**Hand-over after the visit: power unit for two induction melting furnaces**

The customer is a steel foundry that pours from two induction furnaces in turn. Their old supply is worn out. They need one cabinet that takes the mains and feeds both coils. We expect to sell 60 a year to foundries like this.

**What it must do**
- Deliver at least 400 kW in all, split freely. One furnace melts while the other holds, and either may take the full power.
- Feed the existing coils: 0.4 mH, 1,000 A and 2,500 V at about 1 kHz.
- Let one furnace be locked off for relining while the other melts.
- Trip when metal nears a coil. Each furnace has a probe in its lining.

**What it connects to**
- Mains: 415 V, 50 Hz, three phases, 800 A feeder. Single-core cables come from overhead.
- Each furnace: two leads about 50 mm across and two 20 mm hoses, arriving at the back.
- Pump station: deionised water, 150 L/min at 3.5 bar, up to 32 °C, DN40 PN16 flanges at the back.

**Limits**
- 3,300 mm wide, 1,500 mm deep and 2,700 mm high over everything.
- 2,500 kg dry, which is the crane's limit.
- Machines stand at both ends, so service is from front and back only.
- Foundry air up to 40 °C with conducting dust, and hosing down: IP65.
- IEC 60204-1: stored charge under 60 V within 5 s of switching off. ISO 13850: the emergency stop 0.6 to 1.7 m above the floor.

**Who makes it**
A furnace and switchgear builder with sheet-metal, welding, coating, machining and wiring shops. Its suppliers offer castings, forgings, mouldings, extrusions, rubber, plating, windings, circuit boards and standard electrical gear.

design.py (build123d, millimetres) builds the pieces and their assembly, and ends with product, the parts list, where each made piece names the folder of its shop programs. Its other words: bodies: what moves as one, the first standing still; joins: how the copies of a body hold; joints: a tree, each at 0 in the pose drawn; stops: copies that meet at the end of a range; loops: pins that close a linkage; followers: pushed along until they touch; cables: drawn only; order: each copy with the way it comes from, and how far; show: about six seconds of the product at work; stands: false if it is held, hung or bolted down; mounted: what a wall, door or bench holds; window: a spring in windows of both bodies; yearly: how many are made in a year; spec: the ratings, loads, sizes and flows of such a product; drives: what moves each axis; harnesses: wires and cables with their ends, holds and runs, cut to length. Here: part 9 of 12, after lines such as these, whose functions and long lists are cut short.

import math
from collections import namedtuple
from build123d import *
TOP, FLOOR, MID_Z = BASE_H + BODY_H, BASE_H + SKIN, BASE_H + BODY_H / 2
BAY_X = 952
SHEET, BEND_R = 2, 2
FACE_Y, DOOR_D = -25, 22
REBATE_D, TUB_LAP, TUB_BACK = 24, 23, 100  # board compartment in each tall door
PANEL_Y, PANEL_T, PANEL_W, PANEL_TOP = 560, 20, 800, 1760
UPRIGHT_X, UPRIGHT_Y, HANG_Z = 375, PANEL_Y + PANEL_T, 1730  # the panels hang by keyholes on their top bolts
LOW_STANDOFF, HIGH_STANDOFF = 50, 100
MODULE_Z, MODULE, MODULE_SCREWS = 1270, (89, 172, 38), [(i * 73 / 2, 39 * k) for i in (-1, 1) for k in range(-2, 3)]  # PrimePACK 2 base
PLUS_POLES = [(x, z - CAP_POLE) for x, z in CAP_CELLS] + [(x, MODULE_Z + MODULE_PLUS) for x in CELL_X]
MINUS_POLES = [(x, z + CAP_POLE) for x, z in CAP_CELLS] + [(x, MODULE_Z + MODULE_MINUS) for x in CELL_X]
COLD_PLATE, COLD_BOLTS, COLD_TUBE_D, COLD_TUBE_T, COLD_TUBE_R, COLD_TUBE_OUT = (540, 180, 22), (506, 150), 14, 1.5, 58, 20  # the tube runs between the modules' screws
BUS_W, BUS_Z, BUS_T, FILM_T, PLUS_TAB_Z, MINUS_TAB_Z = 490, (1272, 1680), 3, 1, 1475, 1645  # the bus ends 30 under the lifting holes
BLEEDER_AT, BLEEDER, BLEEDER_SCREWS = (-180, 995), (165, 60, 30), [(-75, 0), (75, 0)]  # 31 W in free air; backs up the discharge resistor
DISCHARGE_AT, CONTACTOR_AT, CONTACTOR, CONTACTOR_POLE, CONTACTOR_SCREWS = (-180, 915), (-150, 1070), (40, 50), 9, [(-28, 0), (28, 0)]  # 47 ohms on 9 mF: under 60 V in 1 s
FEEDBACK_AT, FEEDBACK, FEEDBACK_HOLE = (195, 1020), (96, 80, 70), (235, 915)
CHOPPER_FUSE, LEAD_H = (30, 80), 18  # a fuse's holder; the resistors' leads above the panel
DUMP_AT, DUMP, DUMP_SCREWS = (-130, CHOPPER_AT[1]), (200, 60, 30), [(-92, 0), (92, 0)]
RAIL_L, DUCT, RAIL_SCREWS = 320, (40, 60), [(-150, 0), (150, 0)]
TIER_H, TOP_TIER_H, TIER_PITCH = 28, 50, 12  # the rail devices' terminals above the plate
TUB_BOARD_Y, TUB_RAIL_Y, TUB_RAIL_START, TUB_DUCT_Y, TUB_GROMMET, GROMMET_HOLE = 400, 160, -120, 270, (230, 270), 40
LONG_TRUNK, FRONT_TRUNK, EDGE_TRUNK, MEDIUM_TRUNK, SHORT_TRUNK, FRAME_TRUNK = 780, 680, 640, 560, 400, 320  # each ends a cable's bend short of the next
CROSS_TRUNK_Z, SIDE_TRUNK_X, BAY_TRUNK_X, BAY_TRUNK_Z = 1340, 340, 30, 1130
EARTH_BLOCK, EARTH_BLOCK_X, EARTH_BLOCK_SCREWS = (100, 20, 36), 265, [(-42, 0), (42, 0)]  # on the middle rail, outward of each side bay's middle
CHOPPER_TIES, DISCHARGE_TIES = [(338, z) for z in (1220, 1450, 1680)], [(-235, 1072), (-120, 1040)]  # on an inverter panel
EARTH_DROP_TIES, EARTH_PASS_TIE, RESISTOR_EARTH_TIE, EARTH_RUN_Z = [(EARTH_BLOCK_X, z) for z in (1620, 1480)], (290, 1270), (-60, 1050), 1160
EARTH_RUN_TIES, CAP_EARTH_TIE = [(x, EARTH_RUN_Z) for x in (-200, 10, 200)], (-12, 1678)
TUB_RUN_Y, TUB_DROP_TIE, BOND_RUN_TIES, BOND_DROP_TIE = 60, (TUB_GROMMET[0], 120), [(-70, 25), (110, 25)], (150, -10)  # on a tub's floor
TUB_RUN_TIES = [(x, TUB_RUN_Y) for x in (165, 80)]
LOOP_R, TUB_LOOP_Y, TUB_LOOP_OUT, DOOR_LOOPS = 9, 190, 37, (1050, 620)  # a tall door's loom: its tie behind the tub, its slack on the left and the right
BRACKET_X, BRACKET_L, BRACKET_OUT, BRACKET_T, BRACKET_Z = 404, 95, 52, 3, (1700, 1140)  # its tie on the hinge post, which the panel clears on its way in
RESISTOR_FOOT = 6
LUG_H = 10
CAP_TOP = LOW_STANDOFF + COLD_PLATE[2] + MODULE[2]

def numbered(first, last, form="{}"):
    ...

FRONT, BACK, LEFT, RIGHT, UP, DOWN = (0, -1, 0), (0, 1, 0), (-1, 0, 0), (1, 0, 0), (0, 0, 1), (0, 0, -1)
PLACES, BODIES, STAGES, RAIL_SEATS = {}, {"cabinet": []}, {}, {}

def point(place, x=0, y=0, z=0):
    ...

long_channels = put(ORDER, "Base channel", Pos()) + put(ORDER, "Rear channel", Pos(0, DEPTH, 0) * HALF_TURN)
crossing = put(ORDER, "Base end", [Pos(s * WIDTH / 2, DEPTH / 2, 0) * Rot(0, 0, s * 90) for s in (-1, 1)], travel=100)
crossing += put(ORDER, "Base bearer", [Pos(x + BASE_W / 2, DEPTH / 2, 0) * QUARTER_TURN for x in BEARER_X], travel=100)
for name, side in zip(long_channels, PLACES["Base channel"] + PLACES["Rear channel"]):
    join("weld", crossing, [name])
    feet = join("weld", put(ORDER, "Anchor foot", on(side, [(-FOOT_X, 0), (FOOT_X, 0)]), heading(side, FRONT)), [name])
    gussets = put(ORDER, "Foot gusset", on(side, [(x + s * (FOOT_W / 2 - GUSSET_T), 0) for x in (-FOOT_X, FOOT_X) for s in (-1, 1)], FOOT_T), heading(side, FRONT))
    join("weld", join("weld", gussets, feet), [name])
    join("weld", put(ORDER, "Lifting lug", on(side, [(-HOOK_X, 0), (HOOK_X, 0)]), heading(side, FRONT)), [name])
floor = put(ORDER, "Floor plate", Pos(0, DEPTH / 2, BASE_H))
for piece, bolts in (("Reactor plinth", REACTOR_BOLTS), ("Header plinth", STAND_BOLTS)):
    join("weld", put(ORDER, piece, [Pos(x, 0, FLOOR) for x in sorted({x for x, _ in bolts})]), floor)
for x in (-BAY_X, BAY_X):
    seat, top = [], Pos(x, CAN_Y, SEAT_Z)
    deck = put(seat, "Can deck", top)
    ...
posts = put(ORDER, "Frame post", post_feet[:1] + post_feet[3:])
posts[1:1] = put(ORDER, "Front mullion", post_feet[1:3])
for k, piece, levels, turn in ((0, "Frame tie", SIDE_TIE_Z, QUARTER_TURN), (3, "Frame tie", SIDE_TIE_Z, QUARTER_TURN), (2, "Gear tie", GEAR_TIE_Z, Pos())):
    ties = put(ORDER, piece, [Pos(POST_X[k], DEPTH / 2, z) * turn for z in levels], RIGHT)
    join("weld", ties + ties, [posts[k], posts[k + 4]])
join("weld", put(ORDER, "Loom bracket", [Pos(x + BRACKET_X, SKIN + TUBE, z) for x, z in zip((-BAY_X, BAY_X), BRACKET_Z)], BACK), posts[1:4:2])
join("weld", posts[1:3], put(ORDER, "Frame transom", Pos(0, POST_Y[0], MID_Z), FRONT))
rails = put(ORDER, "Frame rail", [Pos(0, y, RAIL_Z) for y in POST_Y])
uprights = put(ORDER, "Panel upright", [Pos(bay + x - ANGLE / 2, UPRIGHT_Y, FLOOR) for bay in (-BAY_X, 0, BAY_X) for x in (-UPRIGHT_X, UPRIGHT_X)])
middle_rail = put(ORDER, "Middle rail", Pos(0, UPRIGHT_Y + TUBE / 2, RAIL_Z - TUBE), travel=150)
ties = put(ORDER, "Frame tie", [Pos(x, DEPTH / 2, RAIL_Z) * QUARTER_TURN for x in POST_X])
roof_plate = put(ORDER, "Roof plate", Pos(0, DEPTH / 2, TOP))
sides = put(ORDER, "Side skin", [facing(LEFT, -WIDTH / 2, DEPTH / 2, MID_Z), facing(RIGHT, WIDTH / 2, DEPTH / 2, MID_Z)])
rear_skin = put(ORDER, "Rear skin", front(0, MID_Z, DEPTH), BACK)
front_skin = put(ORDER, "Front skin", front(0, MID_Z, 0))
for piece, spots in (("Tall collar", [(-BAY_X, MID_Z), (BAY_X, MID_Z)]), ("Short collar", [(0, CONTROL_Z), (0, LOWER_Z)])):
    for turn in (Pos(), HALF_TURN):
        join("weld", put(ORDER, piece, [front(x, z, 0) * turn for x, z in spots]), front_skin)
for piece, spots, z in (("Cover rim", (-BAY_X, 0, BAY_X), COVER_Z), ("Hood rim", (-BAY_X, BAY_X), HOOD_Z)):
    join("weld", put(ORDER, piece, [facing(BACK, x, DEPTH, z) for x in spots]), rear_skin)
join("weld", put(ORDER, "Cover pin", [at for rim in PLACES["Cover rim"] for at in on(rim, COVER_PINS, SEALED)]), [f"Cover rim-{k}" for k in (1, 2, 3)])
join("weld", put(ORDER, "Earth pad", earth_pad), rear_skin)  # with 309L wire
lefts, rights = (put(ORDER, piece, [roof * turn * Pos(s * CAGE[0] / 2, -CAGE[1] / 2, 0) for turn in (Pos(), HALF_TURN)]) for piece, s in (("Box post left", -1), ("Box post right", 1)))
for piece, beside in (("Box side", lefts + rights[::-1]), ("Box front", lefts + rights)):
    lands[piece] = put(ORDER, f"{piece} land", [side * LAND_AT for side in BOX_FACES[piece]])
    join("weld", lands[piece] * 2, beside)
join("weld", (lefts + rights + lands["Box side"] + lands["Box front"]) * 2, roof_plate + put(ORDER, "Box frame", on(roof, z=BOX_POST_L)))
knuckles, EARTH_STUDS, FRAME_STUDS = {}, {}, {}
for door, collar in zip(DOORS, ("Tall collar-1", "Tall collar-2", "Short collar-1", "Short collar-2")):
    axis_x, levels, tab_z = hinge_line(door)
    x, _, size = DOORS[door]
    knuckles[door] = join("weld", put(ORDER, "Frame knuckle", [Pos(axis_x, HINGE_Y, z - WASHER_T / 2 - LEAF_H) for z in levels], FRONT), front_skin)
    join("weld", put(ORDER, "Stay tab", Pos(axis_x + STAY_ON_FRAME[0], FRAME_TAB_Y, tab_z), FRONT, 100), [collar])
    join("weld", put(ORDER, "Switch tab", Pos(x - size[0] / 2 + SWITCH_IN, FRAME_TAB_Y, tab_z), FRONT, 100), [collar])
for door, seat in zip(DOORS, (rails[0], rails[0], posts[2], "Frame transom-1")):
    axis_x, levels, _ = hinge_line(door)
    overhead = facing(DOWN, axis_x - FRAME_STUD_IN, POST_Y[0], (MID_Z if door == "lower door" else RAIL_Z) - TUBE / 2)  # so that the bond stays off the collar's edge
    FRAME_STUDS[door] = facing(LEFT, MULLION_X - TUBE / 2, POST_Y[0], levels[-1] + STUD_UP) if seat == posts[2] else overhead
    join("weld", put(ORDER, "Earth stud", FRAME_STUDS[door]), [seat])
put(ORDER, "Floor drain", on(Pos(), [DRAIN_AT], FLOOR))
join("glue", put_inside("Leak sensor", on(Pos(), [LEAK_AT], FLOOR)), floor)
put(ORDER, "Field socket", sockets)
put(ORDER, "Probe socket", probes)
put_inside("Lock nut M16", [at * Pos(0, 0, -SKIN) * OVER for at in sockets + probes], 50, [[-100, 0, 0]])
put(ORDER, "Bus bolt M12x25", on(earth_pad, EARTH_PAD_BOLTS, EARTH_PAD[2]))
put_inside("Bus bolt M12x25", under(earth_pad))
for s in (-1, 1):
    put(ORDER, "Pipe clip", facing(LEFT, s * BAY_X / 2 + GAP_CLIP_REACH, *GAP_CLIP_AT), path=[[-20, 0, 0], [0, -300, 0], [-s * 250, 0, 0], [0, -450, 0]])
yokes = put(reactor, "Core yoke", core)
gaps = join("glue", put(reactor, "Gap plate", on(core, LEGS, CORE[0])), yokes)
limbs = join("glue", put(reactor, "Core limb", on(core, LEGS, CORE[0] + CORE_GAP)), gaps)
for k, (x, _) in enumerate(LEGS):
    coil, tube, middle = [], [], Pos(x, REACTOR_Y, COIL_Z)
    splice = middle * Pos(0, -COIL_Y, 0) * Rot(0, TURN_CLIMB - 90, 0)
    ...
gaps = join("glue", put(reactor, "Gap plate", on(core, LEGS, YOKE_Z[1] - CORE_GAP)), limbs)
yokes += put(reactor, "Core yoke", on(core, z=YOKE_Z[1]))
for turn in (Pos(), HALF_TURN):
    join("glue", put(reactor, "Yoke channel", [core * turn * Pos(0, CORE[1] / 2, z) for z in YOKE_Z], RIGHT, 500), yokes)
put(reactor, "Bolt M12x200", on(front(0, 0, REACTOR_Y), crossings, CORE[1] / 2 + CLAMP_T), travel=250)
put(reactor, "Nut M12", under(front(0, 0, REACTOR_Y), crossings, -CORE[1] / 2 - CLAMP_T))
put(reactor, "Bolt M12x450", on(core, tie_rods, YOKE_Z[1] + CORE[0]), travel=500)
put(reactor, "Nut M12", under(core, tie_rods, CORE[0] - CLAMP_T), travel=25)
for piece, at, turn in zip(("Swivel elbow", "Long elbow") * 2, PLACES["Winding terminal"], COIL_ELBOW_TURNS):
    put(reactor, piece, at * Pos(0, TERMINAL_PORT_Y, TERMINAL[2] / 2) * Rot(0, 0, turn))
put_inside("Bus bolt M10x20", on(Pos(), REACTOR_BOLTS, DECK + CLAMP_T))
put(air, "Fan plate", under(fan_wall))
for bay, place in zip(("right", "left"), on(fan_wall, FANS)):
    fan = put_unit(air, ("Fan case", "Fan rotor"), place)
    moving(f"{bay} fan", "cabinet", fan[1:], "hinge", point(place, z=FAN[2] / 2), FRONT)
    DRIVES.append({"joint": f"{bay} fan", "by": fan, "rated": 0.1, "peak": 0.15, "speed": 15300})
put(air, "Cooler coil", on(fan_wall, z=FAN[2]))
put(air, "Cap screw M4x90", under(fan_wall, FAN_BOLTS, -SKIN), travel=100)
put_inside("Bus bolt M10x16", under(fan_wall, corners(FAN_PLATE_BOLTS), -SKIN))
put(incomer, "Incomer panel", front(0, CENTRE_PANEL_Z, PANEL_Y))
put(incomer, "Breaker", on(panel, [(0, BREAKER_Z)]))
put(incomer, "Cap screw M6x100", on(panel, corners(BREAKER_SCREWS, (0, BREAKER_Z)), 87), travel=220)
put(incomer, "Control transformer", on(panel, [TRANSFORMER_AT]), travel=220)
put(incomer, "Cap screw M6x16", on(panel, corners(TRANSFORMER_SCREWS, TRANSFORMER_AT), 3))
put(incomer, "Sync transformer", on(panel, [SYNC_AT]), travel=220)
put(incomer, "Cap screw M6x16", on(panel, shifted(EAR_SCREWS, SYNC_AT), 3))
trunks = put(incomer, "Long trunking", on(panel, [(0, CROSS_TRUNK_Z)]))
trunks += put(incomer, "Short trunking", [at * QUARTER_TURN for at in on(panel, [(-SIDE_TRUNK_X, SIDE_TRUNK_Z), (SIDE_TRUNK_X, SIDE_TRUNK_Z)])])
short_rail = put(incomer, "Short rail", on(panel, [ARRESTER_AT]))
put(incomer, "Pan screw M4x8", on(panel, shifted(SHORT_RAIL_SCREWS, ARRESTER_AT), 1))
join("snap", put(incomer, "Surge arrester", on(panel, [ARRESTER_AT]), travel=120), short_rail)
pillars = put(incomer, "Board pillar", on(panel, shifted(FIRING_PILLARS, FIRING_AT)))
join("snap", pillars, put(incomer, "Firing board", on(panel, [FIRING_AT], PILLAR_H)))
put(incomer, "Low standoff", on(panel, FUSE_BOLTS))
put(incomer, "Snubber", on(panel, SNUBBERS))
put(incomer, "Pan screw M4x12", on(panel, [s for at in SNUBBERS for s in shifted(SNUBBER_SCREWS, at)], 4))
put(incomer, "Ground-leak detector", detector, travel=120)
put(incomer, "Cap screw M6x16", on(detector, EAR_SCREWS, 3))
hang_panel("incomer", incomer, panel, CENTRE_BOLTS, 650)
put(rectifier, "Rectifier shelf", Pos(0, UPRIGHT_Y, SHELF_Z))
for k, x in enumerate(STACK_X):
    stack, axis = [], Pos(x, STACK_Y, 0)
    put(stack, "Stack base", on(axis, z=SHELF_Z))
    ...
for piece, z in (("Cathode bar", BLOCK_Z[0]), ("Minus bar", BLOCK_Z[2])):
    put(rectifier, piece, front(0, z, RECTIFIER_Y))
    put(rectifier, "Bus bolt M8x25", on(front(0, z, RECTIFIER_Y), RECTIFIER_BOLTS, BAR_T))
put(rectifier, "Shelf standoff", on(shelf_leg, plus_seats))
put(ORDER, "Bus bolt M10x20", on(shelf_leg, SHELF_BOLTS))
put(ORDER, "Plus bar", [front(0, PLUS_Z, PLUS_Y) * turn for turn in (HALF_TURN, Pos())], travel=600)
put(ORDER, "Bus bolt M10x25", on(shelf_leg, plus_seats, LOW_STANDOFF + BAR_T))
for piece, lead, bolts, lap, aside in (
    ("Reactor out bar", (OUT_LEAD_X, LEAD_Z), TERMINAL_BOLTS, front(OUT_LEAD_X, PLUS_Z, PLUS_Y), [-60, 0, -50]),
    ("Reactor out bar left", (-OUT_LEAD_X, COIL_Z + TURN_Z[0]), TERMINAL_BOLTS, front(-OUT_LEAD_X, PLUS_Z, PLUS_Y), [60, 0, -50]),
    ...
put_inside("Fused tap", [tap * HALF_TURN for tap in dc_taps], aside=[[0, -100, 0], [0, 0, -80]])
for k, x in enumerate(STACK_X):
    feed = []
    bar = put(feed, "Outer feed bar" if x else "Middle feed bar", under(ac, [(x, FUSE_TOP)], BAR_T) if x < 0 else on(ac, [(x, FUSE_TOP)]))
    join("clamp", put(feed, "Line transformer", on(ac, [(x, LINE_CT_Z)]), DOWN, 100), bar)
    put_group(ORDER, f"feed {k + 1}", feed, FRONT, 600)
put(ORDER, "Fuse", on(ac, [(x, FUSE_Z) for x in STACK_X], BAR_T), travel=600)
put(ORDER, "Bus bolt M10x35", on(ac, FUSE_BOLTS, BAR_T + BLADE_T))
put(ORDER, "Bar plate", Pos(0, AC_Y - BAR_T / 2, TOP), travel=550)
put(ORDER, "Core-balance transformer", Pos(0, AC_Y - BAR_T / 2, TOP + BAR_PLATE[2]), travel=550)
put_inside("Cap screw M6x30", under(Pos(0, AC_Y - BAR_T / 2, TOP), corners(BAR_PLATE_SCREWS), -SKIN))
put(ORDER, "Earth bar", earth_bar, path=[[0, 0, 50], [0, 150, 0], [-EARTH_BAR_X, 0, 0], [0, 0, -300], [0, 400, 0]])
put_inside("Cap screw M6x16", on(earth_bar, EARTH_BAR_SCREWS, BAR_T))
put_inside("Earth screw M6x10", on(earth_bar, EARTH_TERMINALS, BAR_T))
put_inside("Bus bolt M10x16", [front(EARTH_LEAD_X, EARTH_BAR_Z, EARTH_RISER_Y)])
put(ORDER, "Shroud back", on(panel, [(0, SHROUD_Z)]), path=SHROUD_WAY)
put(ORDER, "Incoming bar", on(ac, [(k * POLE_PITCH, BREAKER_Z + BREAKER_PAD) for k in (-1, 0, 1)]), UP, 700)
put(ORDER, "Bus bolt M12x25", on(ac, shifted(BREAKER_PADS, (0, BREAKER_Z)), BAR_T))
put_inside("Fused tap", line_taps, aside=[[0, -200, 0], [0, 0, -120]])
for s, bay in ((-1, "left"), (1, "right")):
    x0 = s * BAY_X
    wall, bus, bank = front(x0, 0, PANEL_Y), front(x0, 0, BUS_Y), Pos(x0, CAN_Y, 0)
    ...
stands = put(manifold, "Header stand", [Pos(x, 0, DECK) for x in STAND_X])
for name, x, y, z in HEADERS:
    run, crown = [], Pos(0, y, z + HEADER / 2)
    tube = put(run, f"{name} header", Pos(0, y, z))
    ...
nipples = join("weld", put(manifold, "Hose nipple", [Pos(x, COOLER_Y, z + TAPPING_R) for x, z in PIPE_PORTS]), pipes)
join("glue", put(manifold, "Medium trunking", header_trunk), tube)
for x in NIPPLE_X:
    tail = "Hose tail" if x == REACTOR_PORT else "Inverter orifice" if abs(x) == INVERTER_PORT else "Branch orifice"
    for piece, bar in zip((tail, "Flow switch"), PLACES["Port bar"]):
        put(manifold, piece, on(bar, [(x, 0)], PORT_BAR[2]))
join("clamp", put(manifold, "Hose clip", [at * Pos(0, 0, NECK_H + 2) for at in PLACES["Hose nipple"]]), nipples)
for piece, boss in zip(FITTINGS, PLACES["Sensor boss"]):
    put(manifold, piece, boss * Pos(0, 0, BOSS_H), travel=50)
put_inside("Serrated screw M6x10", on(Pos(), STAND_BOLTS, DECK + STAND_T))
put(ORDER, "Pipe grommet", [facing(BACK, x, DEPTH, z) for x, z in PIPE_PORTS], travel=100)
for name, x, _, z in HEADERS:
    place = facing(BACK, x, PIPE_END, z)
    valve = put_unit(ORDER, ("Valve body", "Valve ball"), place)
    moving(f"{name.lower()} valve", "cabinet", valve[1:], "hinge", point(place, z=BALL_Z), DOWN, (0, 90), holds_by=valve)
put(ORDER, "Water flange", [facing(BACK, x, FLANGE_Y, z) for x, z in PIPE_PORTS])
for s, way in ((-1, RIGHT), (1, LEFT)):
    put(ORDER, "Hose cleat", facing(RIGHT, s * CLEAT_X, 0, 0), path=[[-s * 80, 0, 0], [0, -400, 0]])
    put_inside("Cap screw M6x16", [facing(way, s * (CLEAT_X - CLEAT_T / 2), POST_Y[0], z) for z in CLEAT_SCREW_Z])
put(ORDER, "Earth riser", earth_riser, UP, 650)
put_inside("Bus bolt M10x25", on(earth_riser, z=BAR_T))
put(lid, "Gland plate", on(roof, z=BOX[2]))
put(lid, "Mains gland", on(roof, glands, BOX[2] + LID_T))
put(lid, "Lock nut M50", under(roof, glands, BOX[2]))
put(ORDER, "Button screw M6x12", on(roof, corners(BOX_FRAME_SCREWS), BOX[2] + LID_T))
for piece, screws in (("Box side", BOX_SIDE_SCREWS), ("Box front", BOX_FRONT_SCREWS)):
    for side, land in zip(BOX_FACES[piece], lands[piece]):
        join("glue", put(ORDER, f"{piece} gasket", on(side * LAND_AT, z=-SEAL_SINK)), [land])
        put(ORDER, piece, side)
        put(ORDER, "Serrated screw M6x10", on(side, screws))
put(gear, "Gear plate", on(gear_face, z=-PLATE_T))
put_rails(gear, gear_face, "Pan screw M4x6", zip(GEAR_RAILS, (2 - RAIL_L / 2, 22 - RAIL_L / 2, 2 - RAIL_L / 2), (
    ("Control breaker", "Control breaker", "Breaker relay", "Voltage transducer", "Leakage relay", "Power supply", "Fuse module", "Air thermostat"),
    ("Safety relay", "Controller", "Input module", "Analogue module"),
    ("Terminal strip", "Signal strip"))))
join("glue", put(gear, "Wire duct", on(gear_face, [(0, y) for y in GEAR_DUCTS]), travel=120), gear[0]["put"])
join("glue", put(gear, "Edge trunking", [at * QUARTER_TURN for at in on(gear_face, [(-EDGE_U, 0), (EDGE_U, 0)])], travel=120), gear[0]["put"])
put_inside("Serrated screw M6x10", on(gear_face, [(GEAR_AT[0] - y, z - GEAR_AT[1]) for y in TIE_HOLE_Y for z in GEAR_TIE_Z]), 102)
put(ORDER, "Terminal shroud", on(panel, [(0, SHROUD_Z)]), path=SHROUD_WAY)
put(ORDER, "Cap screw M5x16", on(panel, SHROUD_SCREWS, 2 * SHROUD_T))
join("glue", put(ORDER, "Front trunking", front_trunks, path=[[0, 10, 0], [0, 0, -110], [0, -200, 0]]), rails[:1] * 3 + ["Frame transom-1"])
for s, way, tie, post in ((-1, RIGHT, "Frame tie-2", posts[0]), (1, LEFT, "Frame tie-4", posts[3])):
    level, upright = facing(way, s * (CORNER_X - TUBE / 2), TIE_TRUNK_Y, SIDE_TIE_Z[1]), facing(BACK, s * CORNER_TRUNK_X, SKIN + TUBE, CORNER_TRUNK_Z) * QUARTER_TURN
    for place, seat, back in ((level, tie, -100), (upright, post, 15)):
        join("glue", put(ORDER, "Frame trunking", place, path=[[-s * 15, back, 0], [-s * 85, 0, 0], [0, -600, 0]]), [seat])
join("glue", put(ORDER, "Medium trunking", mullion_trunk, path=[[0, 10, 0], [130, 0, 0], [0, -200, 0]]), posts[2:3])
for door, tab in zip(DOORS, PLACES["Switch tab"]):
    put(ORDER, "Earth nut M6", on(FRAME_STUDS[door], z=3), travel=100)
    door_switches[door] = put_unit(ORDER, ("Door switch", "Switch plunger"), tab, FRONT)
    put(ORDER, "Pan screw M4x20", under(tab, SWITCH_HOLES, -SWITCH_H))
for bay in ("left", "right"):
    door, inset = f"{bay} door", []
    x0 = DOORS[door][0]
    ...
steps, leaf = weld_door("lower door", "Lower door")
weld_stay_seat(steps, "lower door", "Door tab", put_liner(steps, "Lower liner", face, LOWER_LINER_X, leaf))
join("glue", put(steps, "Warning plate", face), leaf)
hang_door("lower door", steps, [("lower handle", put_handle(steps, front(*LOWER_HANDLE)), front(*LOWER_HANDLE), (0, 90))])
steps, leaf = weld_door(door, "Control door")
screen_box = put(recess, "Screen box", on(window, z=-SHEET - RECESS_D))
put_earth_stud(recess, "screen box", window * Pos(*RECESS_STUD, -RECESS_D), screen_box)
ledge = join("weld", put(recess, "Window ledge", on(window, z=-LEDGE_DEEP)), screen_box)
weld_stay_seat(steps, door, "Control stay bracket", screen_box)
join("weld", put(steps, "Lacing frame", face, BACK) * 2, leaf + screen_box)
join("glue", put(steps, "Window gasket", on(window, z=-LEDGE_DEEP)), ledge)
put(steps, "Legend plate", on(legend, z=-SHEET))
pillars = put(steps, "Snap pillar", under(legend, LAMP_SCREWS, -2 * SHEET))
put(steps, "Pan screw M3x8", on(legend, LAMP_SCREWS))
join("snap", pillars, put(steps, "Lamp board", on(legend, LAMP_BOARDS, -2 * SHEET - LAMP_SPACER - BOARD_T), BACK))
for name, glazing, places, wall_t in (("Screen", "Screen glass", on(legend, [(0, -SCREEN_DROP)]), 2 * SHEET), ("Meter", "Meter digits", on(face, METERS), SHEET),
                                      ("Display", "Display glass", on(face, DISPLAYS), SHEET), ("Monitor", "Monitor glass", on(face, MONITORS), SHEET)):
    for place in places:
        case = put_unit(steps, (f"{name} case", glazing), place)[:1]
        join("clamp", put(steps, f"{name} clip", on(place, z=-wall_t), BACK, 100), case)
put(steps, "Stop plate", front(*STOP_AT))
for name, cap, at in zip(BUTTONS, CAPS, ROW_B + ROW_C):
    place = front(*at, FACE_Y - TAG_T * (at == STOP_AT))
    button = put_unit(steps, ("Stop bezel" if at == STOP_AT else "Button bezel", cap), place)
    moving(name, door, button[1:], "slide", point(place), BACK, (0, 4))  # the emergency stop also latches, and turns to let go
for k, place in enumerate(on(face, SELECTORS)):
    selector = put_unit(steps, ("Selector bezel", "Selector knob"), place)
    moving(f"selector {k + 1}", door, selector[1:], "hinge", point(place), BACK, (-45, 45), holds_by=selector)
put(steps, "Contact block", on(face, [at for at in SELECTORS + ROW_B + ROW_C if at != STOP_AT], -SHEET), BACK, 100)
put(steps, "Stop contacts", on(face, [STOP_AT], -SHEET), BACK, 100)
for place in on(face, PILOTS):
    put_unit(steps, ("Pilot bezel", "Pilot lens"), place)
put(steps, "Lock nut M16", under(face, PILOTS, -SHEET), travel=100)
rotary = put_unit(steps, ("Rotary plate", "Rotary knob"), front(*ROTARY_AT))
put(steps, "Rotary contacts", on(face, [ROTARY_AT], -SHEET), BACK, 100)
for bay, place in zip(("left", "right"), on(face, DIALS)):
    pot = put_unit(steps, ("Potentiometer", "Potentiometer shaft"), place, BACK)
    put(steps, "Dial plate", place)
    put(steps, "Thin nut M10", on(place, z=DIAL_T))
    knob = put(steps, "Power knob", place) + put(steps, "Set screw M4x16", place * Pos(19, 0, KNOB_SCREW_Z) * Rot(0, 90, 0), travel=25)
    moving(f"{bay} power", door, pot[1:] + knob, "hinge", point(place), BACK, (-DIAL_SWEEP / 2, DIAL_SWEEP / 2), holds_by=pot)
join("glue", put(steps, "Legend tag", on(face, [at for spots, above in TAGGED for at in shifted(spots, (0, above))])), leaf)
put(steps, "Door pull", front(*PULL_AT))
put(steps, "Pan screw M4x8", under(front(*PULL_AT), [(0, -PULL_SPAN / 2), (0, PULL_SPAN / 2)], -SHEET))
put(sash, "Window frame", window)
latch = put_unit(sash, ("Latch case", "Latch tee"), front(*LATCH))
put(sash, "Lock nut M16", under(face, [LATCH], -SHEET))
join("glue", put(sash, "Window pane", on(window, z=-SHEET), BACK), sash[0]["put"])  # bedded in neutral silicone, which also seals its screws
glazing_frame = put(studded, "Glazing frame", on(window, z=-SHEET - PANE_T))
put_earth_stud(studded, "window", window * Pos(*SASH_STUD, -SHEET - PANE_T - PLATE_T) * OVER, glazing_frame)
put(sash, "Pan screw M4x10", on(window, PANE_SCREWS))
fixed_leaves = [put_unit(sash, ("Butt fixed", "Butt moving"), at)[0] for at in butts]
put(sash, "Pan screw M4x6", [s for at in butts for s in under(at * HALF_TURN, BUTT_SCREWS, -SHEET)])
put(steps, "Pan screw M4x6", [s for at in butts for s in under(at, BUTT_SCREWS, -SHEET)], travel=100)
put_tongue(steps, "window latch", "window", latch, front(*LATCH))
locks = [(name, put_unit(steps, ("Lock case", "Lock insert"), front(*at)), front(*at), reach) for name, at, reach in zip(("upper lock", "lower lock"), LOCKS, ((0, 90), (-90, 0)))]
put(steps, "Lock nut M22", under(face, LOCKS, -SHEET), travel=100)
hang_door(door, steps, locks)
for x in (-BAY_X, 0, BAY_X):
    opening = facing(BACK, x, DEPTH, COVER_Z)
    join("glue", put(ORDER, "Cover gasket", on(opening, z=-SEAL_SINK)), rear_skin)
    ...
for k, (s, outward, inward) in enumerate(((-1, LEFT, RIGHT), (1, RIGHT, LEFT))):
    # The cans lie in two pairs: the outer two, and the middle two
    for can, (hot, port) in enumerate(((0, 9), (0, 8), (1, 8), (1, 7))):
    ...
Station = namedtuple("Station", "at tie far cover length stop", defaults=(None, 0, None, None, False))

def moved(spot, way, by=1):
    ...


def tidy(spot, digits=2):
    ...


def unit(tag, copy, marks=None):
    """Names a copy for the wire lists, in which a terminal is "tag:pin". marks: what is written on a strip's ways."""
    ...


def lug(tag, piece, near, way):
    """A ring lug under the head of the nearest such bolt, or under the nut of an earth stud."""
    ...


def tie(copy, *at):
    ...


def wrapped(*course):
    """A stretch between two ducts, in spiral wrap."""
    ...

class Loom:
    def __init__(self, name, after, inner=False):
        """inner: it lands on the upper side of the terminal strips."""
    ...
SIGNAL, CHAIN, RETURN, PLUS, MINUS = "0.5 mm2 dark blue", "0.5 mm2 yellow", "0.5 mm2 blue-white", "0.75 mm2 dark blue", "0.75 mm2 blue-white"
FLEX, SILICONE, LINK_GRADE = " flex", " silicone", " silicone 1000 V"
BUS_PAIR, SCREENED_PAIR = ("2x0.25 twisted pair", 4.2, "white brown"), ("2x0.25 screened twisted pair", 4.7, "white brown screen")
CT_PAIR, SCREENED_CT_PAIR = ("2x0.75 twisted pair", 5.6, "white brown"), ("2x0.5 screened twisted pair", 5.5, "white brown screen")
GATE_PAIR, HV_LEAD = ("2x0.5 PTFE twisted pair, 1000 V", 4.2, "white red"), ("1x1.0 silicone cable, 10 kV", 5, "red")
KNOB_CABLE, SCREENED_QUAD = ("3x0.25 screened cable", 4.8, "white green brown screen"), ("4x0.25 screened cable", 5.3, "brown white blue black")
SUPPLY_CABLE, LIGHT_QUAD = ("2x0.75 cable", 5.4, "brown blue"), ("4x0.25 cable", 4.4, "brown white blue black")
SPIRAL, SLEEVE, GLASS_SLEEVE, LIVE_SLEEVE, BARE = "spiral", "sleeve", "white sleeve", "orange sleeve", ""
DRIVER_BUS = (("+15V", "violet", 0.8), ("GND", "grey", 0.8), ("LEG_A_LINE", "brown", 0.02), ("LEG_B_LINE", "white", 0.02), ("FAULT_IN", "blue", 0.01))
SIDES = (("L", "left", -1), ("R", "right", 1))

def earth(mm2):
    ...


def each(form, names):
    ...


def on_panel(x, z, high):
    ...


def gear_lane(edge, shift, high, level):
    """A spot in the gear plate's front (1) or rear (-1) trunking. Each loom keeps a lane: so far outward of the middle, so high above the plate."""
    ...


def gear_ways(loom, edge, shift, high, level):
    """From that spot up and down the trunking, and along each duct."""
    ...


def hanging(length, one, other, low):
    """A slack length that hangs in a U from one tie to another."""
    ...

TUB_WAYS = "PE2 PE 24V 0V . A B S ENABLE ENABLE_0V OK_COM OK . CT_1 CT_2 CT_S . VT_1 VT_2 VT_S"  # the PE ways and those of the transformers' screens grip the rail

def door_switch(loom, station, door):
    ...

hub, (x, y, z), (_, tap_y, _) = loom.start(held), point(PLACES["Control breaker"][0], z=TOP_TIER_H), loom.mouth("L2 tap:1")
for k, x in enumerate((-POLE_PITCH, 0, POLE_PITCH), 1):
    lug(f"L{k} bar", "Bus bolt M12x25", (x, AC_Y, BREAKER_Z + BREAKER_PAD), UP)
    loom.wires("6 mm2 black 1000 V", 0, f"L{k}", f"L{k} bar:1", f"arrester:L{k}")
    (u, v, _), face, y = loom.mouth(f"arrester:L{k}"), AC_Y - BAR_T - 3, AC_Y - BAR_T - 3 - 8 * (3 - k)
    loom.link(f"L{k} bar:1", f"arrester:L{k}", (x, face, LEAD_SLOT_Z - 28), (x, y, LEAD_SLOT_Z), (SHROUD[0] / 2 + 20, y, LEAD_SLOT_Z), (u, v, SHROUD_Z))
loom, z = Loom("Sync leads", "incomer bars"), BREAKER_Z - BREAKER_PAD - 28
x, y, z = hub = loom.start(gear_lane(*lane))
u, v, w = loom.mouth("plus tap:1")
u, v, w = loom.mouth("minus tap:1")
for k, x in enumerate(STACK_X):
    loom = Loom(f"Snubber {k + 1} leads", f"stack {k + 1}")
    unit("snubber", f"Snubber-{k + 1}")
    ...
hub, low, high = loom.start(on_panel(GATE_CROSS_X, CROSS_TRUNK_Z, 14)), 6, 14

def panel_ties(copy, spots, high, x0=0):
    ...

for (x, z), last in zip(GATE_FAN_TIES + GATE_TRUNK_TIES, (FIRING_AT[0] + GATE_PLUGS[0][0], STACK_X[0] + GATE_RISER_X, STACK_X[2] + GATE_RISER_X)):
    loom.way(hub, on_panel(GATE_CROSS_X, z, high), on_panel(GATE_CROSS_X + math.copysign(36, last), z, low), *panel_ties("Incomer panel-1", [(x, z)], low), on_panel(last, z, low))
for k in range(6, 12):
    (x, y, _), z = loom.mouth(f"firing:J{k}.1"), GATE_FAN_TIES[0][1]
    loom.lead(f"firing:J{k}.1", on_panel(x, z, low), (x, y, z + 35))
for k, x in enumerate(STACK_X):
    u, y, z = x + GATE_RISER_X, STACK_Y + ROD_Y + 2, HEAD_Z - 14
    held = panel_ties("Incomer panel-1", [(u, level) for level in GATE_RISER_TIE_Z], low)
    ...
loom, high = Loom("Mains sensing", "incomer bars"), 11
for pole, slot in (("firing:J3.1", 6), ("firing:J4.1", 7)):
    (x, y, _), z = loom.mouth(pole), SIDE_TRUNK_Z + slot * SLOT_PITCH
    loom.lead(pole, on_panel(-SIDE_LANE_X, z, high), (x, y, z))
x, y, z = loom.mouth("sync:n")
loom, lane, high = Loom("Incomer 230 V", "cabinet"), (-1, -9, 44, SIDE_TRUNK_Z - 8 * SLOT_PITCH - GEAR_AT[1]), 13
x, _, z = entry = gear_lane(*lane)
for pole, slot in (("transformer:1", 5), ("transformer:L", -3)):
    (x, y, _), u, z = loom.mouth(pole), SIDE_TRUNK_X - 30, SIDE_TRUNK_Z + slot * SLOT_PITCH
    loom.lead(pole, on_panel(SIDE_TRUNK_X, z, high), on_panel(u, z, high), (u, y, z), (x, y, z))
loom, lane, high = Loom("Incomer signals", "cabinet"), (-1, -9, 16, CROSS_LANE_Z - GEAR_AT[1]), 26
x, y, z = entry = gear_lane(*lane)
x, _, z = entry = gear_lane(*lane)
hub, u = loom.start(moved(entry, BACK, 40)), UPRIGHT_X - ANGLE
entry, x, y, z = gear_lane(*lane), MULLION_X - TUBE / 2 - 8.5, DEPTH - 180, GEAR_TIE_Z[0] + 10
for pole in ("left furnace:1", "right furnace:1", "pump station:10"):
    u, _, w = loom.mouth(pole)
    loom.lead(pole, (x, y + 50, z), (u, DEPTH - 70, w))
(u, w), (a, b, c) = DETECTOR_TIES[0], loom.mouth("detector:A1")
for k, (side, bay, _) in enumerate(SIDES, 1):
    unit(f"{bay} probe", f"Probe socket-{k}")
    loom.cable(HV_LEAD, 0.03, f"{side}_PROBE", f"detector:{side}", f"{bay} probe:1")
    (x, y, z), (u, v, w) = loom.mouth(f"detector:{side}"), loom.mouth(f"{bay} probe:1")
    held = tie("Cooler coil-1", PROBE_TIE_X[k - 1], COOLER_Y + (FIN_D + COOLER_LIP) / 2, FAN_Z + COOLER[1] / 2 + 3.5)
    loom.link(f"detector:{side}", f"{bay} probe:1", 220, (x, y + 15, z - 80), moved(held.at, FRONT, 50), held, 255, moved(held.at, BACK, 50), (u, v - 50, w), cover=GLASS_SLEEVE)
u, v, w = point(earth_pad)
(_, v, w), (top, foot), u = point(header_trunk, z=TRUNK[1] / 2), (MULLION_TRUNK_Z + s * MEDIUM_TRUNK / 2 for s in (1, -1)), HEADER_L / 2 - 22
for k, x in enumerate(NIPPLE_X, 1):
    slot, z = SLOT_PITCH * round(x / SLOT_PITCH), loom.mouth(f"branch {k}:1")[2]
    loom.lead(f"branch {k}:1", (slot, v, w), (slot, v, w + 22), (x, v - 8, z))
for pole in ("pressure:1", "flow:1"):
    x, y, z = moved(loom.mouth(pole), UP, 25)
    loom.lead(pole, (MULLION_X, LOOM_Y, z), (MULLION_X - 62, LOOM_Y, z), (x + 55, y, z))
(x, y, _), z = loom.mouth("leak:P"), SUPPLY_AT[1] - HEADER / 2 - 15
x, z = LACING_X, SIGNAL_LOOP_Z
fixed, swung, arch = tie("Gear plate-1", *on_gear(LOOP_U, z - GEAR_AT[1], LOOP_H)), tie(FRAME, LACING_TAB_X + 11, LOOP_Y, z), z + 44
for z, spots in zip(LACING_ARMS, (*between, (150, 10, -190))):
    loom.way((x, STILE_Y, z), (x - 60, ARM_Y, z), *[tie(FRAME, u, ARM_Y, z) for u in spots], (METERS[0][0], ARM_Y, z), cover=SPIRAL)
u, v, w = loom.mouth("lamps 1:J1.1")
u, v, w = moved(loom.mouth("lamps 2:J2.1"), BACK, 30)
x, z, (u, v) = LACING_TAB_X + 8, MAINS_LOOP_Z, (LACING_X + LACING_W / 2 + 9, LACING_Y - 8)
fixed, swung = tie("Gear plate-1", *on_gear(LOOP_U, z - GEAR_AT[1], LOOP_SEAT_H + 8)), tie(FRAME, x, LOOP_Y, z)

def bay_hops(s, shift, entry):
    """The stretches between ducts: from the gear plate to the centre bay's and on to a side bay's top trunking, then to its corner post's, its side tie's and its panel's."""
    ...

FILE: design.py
for k, (side, bay, s) in enumerate(SIDES, 1):
    x0, wall, tub = s * BAY_X, f"Inverter panel-{k}", f"Door tub-{k}"

    def on_wall(u, z, high):
        return on_panel(x0 + u, z, high)

    def in_tub(u, v, high):
        return x0 + u, FACE_Y + TUB_BACK - SHEET - high, MID_Z + v

    def handed_ties(spots, high):
        return panel_ties(wall, [(s * u, z) for u, z in spots], high, x0)

    for tag, piece in {"board": "Inverter board", "gate supply": "Gate supply", "contactor": "Discharge contactor", "bleed": "Bleed resistor", "discharge": "Discharge resistor", "chopper": "Chopper module",
                       "dump": "Dump resistor", "isolator": "Isolator case", "CT": "Output transformer", "VT": "Feedback transformer", "earth block": "Earth block"}.items():
        unit(tag, f"{piece}-{k}")
    unit("strip", f"Terminal strip-{k + 1}", TUB_WAYS)
    for tag, piece, count in (("driver", "Gate driver", 4), ("fuse", "Chopper fuse", 2), ("capacitor", "Link capacitor", 2)):
        for n in range(1, count + 1):
            unit(f"{tag} {n}", f"{piece}-{count * (k - 1) + n}")

    loom = Loom(f"{bay.title()} driver jumpers", f"{bay} drivers")
    for n in (1, 2, 3):
        for pin, (net, colour, amps) in enumerate(DRIVER_BUS, 1):  # only the outermost module's thermistor is read
            loom.wires(f"0.5 mm2 {colour}", amps, net, f"driver {n}:X2.{pin}", f"driver {n + 1}:X1.{pin}")
        plugs = f"driver {n}:X2.1", f"driver {n + 1}:X1.1"
        loom.link(*plugs, *[moved(loom.mouth(plug), DOWN, 28) for plug in plugs], cover="twisted")
    loom.finish()

    # The chopper lies across the link bank behind a fuse in each pole. Its 170 A flow for a tenth of a second at most
    loom = Loom(f"{bay.title()} chopper leads", f"{bay} inverter")
    for colour, net, one, pole, lift in (("red", "CHOPPER_PLUS", "fuse 1:1", "P", 36), ("black", "CHOPPER_MINUS", "fuse 2:1", "M", 24), ("white", "DUMP", "dump:1", "R", 38), ("white", "CHOPPER_PLUS", "dump:2", "RP", 48)):
        loom.wires(f"6 mm2 {colour}" + LINK_GRADE, 10, net, one, f"chopper:{pole}")
        foot = [moved(loom.mouth(one), RIGHT, 28)] if "dump" in one else []
        top, (x, _, z) = moved((foot or [loom.mouth(one)])[0], FRONT, lift), loom.mouth(f"chopper:{pole}")
        loom.link(one, f"chopper:{pole}", *foot, top, (x, top[1], z))
    loom.finish()

    # No fuse may part the link from its discharge path, so these leads are sleeved and tied clear of all metal
    loom = Loom(f"{bay.title()} discharge leads", f"{bay} inverter")
    (u, _), (_, z), high = *DISCHARGE_TIES, CAP_TOP + BUS_T + LUG_H + 3
    for tag, at in (("plus", PLUS_POLES[-4]), ("minus", MINUS_POLES[-4])):
        lug(tag, "Bus bolt M8x25", on_wall(*at, high), LEFT)
    for size, amps, net, course in (("2.5 mm2 red", 12, "LINK_PLUS", "plus:1 contactor:1"), ("2.5 mm2 white", 12, "DISCHARGE", "contactor:2 discharge:2"), ("2.5 mm2 white", 12, "LINK_MINUS", "discharge:1 minus:1"),
                                    ("1.5 mm2 white", 0.06, "LINK_PLUS", "contactor:1 bleed:2"), ("1.5 mm2 white", 0.06, "LINK_MINUS", "bleed:1 minus:1")):
        loom.wires(size + LINK_GRADE, amps, net, *course.split())
    first, second = panel_ties(wall, DISCHARGE_TIES, 5, x0)
    hub, beside = loom.start(first), BLEEDER_AT[0] + BLEEDER[0] / 2 + 12
    loom.way(hub, moved(hub, UP, 22), on_wall(u, BAY_TRUNK_Z - 12, high), on_wall(u, MINUS_POLES[-4][1], high), cover=GLASS_SLEEVE)
    loom.way(hub, on_wall(u, z, 5), second, on_wall(beside, z, LEAD_H), on_wall(beside, DISCHARGE_AT[1] - 20, LEAD_H))
    for pole in ("contactor:1", "contactor:2"):
        x, y, _ = loom.mouth(pole)
        loom.lead(pole, on_panel(x, z, 5), (x, y - 2, z - 10))
    for tag, (_, z) in (("plus", PLUS_POLES[-4]), ("minus", MINUS_POLES[-4])):
        loom.lead(f"{tag}:1", on_wall(u, z, high), cover=GLASS_SLEEVE)
    loom.finish()

    loom, (u, z) = Loom(f"{bay.title()} tank voltage leads", f"{bay} bay"), FEEDBACK_HOLE
    for pin, tag, n, length in (("A", "front bus", 2 * k - 1, 170), ("B", "rear bus", 2 * k, 300)):
        unit(tag, f"Tap bolt-{n}")
        loom.cable(HV_LEAD, 0.01, f"TANK_{pin}", f"VT:{pin}", f"{tag}:1")
        start, end = moved(loom.mouth(f"VT:{pin}"), DOWN, 24), moved(loom.mouth(f"{tag}:1"), UP, 35)
        through = [on_wall(u, z, high) for high in (20, -PANEL_T - 20) if end[1] > PANEL_Y]
        loom.link(f"VT:{pin}", f"{tag}:1", length, start, *through, end)
    loom.finish()

    # IEC 61439-1: 10 mm2 earths the cases that only the 900 A fuses protect. Each wire has a clamp of its own
    loom, over_caps, (u, z) = Loom(f"{bay.title()} bay earths", f"{bay} capacitors"), CAP_EARTH_TIE[1], RESISTOR_EARTH_TIE
    cold = on_wall(s * COLD_BOLTS[0] / 2, MODULE_Z + COLD_BOLTS[1] / 2, LOW_STANDOFF + COLD_PLATE[2] + 3)
    dump = on_wall(DUMP_AT[0] + DUMP_SCREWS[0][0], DUMP_AT[1], RESISTOR_FOOT + 3)
    lug("cold plate", "Bus bolt M10x35", cold, UP)
    lug("dump case", "Cap screw M5x16", dump, LEFT)
    for tag, at in (("bleed case", BLEEDER_AT), ("discharge case", DISCHARGE_AT)):
        lug(tag, "Cap screw M5x16", on_wall(at[0] + BLEEDER_SCREWS[1][0], at[1], RESISTOR_FOOT), RIGHT)
    for n, (mm2, pole) in enumerate(((4, "dump case:1"), (10, "capacitor 1:PE"), (10, "capacitor 2:PE"), (10, "cold plate:1"), (4, "bleed case:1"), (4, "discharge case:1")), 1):
        loom.wires(earth(mm2) + SILICONE * (mm2 == 4), 0, "PE", f"earth block:{n}", pole)
    loom.land_later(f"{bay} inverter", "cold plate:1")
    loom.land_later(f"{bay} bay", *[f"earth block:{n}" for n in range(1, 7)])
    hub, x = loom.start(on_wall(s * EARTH_BLOCK_X, over_caps + 30, 8)), EARTH_PASS_TIE[0]
    for n in range(1 + (s < 0), 7):
        loom.lead(f"earth block:{n}", hub, moved(hub, UP, 12), moved(loom.mouth(f"earth block:{n}"), DOWN, 16))
    along = [at for at in EARTH_RUN_TIES[::-s] if s * (at[0] - u) > 0]
    past_plate = [on_wall(s * EARTH_BLOCK_X, cold[2] + 65, 8), on_wall(s * x, cold[2] + 35, 6), *handed_ties([EARTH_PASS_TIE], 6), on_wall(s * x, EARTH_RUN_Z, 6)]
    past_trunking = [on_wall(u + 40 * s, EARTH_RUN_Z, 6), on_wall(u, EARTH_RUN_Z, 20), on_wall(u, BAY_TRUNK_Z - 25, 20), on_wall(u, z + 15, 7), *panel_ties(wall, [(u, z)], 7, x0)]
    loom.way(hub, *handed_ties(EARTH_DROP_TIES, 8), *past_plate, *panel_ties(wall, along, 6, x0), *past_trunking, on_wall(u, DISCHARGE_AT[1], 7))
    loom.way(on_wall(s * EARTH_BLOCK_X, over_caps, 8), *panel_ties(wall, [CAP_EARTH_TIE], 5, x0), on_wall(-s * EARTH_BLOCK_X, over_caps, 8))
    loom.lead("cold plate:1", on_wall(s * EARTH_BLOCK_X, cold[2] + 95, 8), moved(cold, UP, 32))
    if s > 0:
        loom.lead("dump case:1", on_wall(-EARTH_BLOCK_X, over_caps, 8), (x0 - EARTH_BLOCK_X, *dump[1:]))
    else:
        loom.link("earth block:1", "dump case:1", (loom.mouth("earth block:1")[0], *dump[1:]))
    loom.finish()

    loom, lane = Loom(f"{bay.title()} bay signals", "cabinet"), (1, 9, TIER_H - TIER_PITCH * (s > 0), EDGE_TRUNK / 2)
    auxiliary = ("13", "14") if s < 0 else ("23", "24")
    loom.cable(LIGHT_QUAD, (0.03, 0.2, 0.2, 0.01), f"+24V_INPUTS HOLD 0V {side}_DISCHARGE", "X2:" + each(side + "_{}", "COM HOLD COIL_0V DISCHARGE"), "contactor:13 A1 A2 14")
    loom.wires(SIGNAL + SILICONE, 0.02, "+24V_INPUTS", "contactor:13", f"isolator:{auxiliary[0]}", "chopper:23")
    for size, net, pole in ((SIGNAL, "ISOLATOR", f"isolator:{auxiliary[1]}"), (SIGNAL + SILICONE, "CHOPPER", "chopper:24")):
        loom.wires(size, 0.01, f"{side}_{net}", pole, f"X2:{side}_{net}")
    for net, course in ((f"TRIP_{k + 1}", f"X2:{side}_TRIP_IN chopper:11"), (f"{side}_TRIP", "chopper:12 dump:T1"), (f"TRIP_{k + 2}", f"dump:T2 X2:{side}_TRIP_OUT")):
        loom.wires(CHAIN + SILICONE, 0.8, net, *course.split())
    door_switch(loom, side + "D", f"{bay} door")
    if s < 0:
        door_switch(loom, "CD", "control door")
    hops = bay_hops(s, -8, loom.start(gear_lane(*lane)))
    gear_ways(loom, *lane)
    loom.way(*[item for hop in list(hops.values())[s > 0:] for item in wrapped(*hop)], moved(hops["panel"][-1], LEFT, s * (MEDIUM_TRUNK - 10)))
    x, y, z = moved(loom.mouth(f"isolator:{auxiliary[0]}"), RIGHT, 12 * s)
    loom.lead(f"isolator:{auxiliary[0]}", (x, hops["panel"][-1][1], BAY_TRUNK_Z), (x, y, z))
    (u, z), top = CHOPPER_TIES[0], PANEL_TOP + 14
    rising = [on_wall(s * u, BAY_TRUNK_Z, 12), on_wall(s * u, z - 20, 4), *handed_ties(CHOPPER_TIES, 4), on_wall(s * u, HANG_Z, 4)]
    loom.way(*rising, on_wall(s * u, top, LEAD_H), on_wall(-s * 100, top, LEAD_H), cover=SLEEVE)
    loom.finish()

    loom = Loom(f"{bay.title()} board compartment", f"{bay} tub", inner=True)
    for size, amps, net, course in ((PLUS, 1, f"+24V_{side}", "strip:24V,gate supply:P"), (MINUS, 1, "0V", "strip:0V,gate supply:M"),
                                    ("0.75 mm2 violet", 1.3, "+15V_IN", "gate supply:VP,board:J1.1"), ("0.75 mm2 grey", 1.3, "GND", "gate supply:VM,board:J1.2")):
        loom.wires(size, amps, net, *course.split(","))
    loom.wires(CHAIN, 0.01, "ENABLE", "strip:ENABLE", "board:J3.4")
    loom.wires(RETURN, 0.01, "BUS_0V 0V", "strip:S ENABLE_0V", "board:J3.3 J3.5")
    loom.wires(SIGNAL, 0.01, f"+24V_INPUTS {side}_OK", "strip:OK_COM OK", "board:J3.6 J3.7")
    loom.cable(BUS_PAIR, 0.05, "BUS_A BUS_B", "strip:A B", "board:J3.1 J3.2")
    loom.cable(CT_PAIR, 0.7, "AMPS_IN MID", "strip:CT_1 CT_2", "board:J5.1 J5.2")
    loom.cable(BUS_PAIR, 0.01, "VOLTS_IN MID", "strip:VT_1 VT_2", "board:J6.1 J6.2")
    hub = loom.start(in_tub(20, TUB_DUCT_Y, TIER_H))
    for way in (LEFT, RIGHT):
        loom.way(hub, moved(hub, way, RAIL_L / 2))
    loom.finish()

    # The door's loom leaves the tub by its grommet and crosses the hinge in a U, tied at both ends; there it parts for the gear plate and for the inverter
    loom, lane = Loom(f"{bay.title()} door", f"{bay} door"), (1, -9, *lane[2:])
    loom.cable(SUPPLY_CABLE, 1, f"+24V_{side} 0V", f"X2:{side}_24V {side}_0V", "strip:24V 0V")
    loom.cable(LIGHT_QUAD, 0.01, f"+24V_INPUTS ENABLE 0V {side}_OK", "X2:" + each(side + "_{}", "OK_COM ENABLE ENABLE_0V OK"), "strip:OK_COM ENABLE ENABLE_0V OK")
    loom.wires(earth(2.5) + FLEX, 0, "PE", f"X1:{side}_PE", "strip:PE")
    loom.cable(SCREENED_PAIR, 0.05, "BUS_A BUS_B BUS_0V", f"X2:{side}_A {side}_B {side}_S", "strip:A B S")
    loom.cable(SCREENED_CT_PAIR, 0.7, "AMPS_IN MID SCREEN", "CT:S1 S2 S", "strip:CT_1 CT_2 CT_S")
    loom.cable(SCREENED_PAIR, 0.01, "VOLTS_IN MID SCREEN", "VT:a n S", "strip:VT_1 VT_2 VT_S")
    driver, socket = ("driver 1", "X1") if s < 0 else ("driver 4", "X2")
    for pin, (net, colour, _) in enumerate(DRIVER_BUS[:2], 1):
        loom.wires(f"0.5 mm2 {colour}" + FLEX, 1.1, net, f"board:J4.{pin}", f"{driver}:{socket}.{pin}")
    loom.cable(SCREENED_QUAD, 0.02, "LEG_A_LINE LEG_B_LINE FAULT_IN HEAT_IN", "board:" + numbered(3, 6, "J4.{}"), f"{driver}:" + numbered(3, 6, socket + ".{}"))  # its screen joins GND in the board's plug
    (u, v), behind = TUB_GROMMET, -SHEET - TUB_LOOP_OUT
    fixed, swung = tie(f"Loom bracket-{k}", *point(PLACES["Loom bracket"][k - 1], -LOOP_R, BRACKET_OUT)), tie(f"Tub plate-{k}", *in_tub(u, TUB_LOOP_Y, behind))
    hub, hops = loom.start(fixed), bay_hops(s, 8, gear_lane(*lane))
    if s < 0:
        (_, y, dip), (_, _, z) = hops["mullion"][2], hops["mullion"][0]
        loom.way(hub, moved(hub, UP, 25), (hub[0], y, dip), *hops["mullion"][2::-1], BARE, *wrapped(*hops["centre"][::-1]), cover=SPIRAL)
        onward = [moved(hub, UP, 25), (hub[0], y, z), hops["mullion"][-1], BARE, *wrapped(*hops["post"]), *wrapped(*hops["side"])]
    else:
        loom.way(hub, moved(hub, UP, 120), *hops["side"][1::-1], BARE, *wrapped(*hops["post"][::-1]), *wrapped(*hops["mullion"][::-1]), cover=SPIRAL)
        onward = [moved(hub, UP, 40), moved(hops["side"][-1], FRONT, 38), hops["side"][-1], BARE]
    gear_ways(loom, *lane)
    loom.way(hub, *onward, *wrapped(*hops["panel"]), moved(hops["panel"][-1], LEFT, s * MEDIUM_TRUNK), cover=SPIRAL)
    x, y, z = moved(loom.mouth("CT:S1"), RIGHT, 40)
    loom.lead("CT:S1", (x, PANEL_Y - TIER_H, BAY_TRUNK_Z), (x, PANEL_Y - TIER_H, z), (x, y, z))
    x, y, _ = loom.mouth(f"{driver}:{socket}.1")
    loom.lead(f"{driver}:{socket}.1", on_wall(s * 350, BAY_TRUNK_Z, TIER_H), (x + 70 * s, y, BAY_TRUNK_Z), (x, y, BAY_TRUNK_Z))
    first, *others = [tie(tub, *in_tub(*at, 9)) for at in (TUB_DROP_TIE, *TUB_RUN_TIES)]
    through_grommet = [in_tub(u, v, behind), in_tub(u, v, 50), in_tub(u, v - 65, 50), moved(first.at, UP, 20), first, BARE]
    loom.way(*hanging(DOOR_LOOPS[k - 1], fixed, swung, swung.at[2] - (200, 260)[k - 1]), *through_grommet, in_tub(u, TUB_RUN_Y, 9), *others, in_tub(TUB_RAIL_START, TUB_RUN_Y, 9), cover=SPIRAL)
    x, y, _ = loom.mouth("board:J4.1")
    loom.lead("board:J4.1", in_tub(x - x0, TUB_RUN_Y, 9), (x, y, MID_Z + TUB_RAIL_Y - 20))
    loom.finish()

    loom, stud = Loom(f"{bay.title()} inset door bond", f"{bay} door"), point(EARTH_STUDS[f"{bay} inset door"], z=6)
    lug("inset door", "Earth stud", stud, DOWN)
    loom.wires(earth(2.5) + FLEX, 0, "PE", "strip:PE2", "inset door:1")
    *held, last = [tie(tub, *in_tub(*at, 3)) for at in (*BOND_RUN_TIES, BOND_DROP_TIE)]
    start, (_, y, z) = loom.mouth("strip:PE2"), held[0].at
    slack = hanging(275, last, Station(stud), last.at[2] - 80)[1:-1]
    loom.link("strip:PE2", "inset door:1", moved(start, DOWN, 70), (start[0], y, z), *held, (last.at[0], y, z), last, *slack)
    loom.finish()

# ---- Earth bonds: each hangs in a loop that is drawn out as its door opens
for door in ("left door", "right door", "lower door"):
    slant = tidy(Vector(LEFT).rotate(Axis.Z, -45), 4)  # the frame's lug points behind the stay
    loom, fixed, swung = Loom(f"{door.capitalize()} bond", door), point(FRAME_STUDS[door], z=6), point(EARTH_STUDS[door], z=6)
    lug("frame", "Earth stud", fixed, slant)
    lug("door", "Earth stud", swung, DOWN)
    loom.wires(earth(6) + FLEX, 0, "PE", "frame:1", "door:1")
    x, y, z = moved(fixed, slant, 35)
    loom.link("frame:1", "door:1", 310, (x, y, z - 25), (x, y, swung[2] - 35), ((x + swung[0]) / 2, (y + swung[1]) / 2, swung[2] - 70))
    loom.finish()

loom, (fixed, swung) = Loom("Window bond", "control door"), (point(EARTH_STUDS[name], z=6) for name in ("screen box", "window"))
lug("recess", "Earth stud", fixed, DOWN)
lug("window", "Earth stud", swung, DOWN)
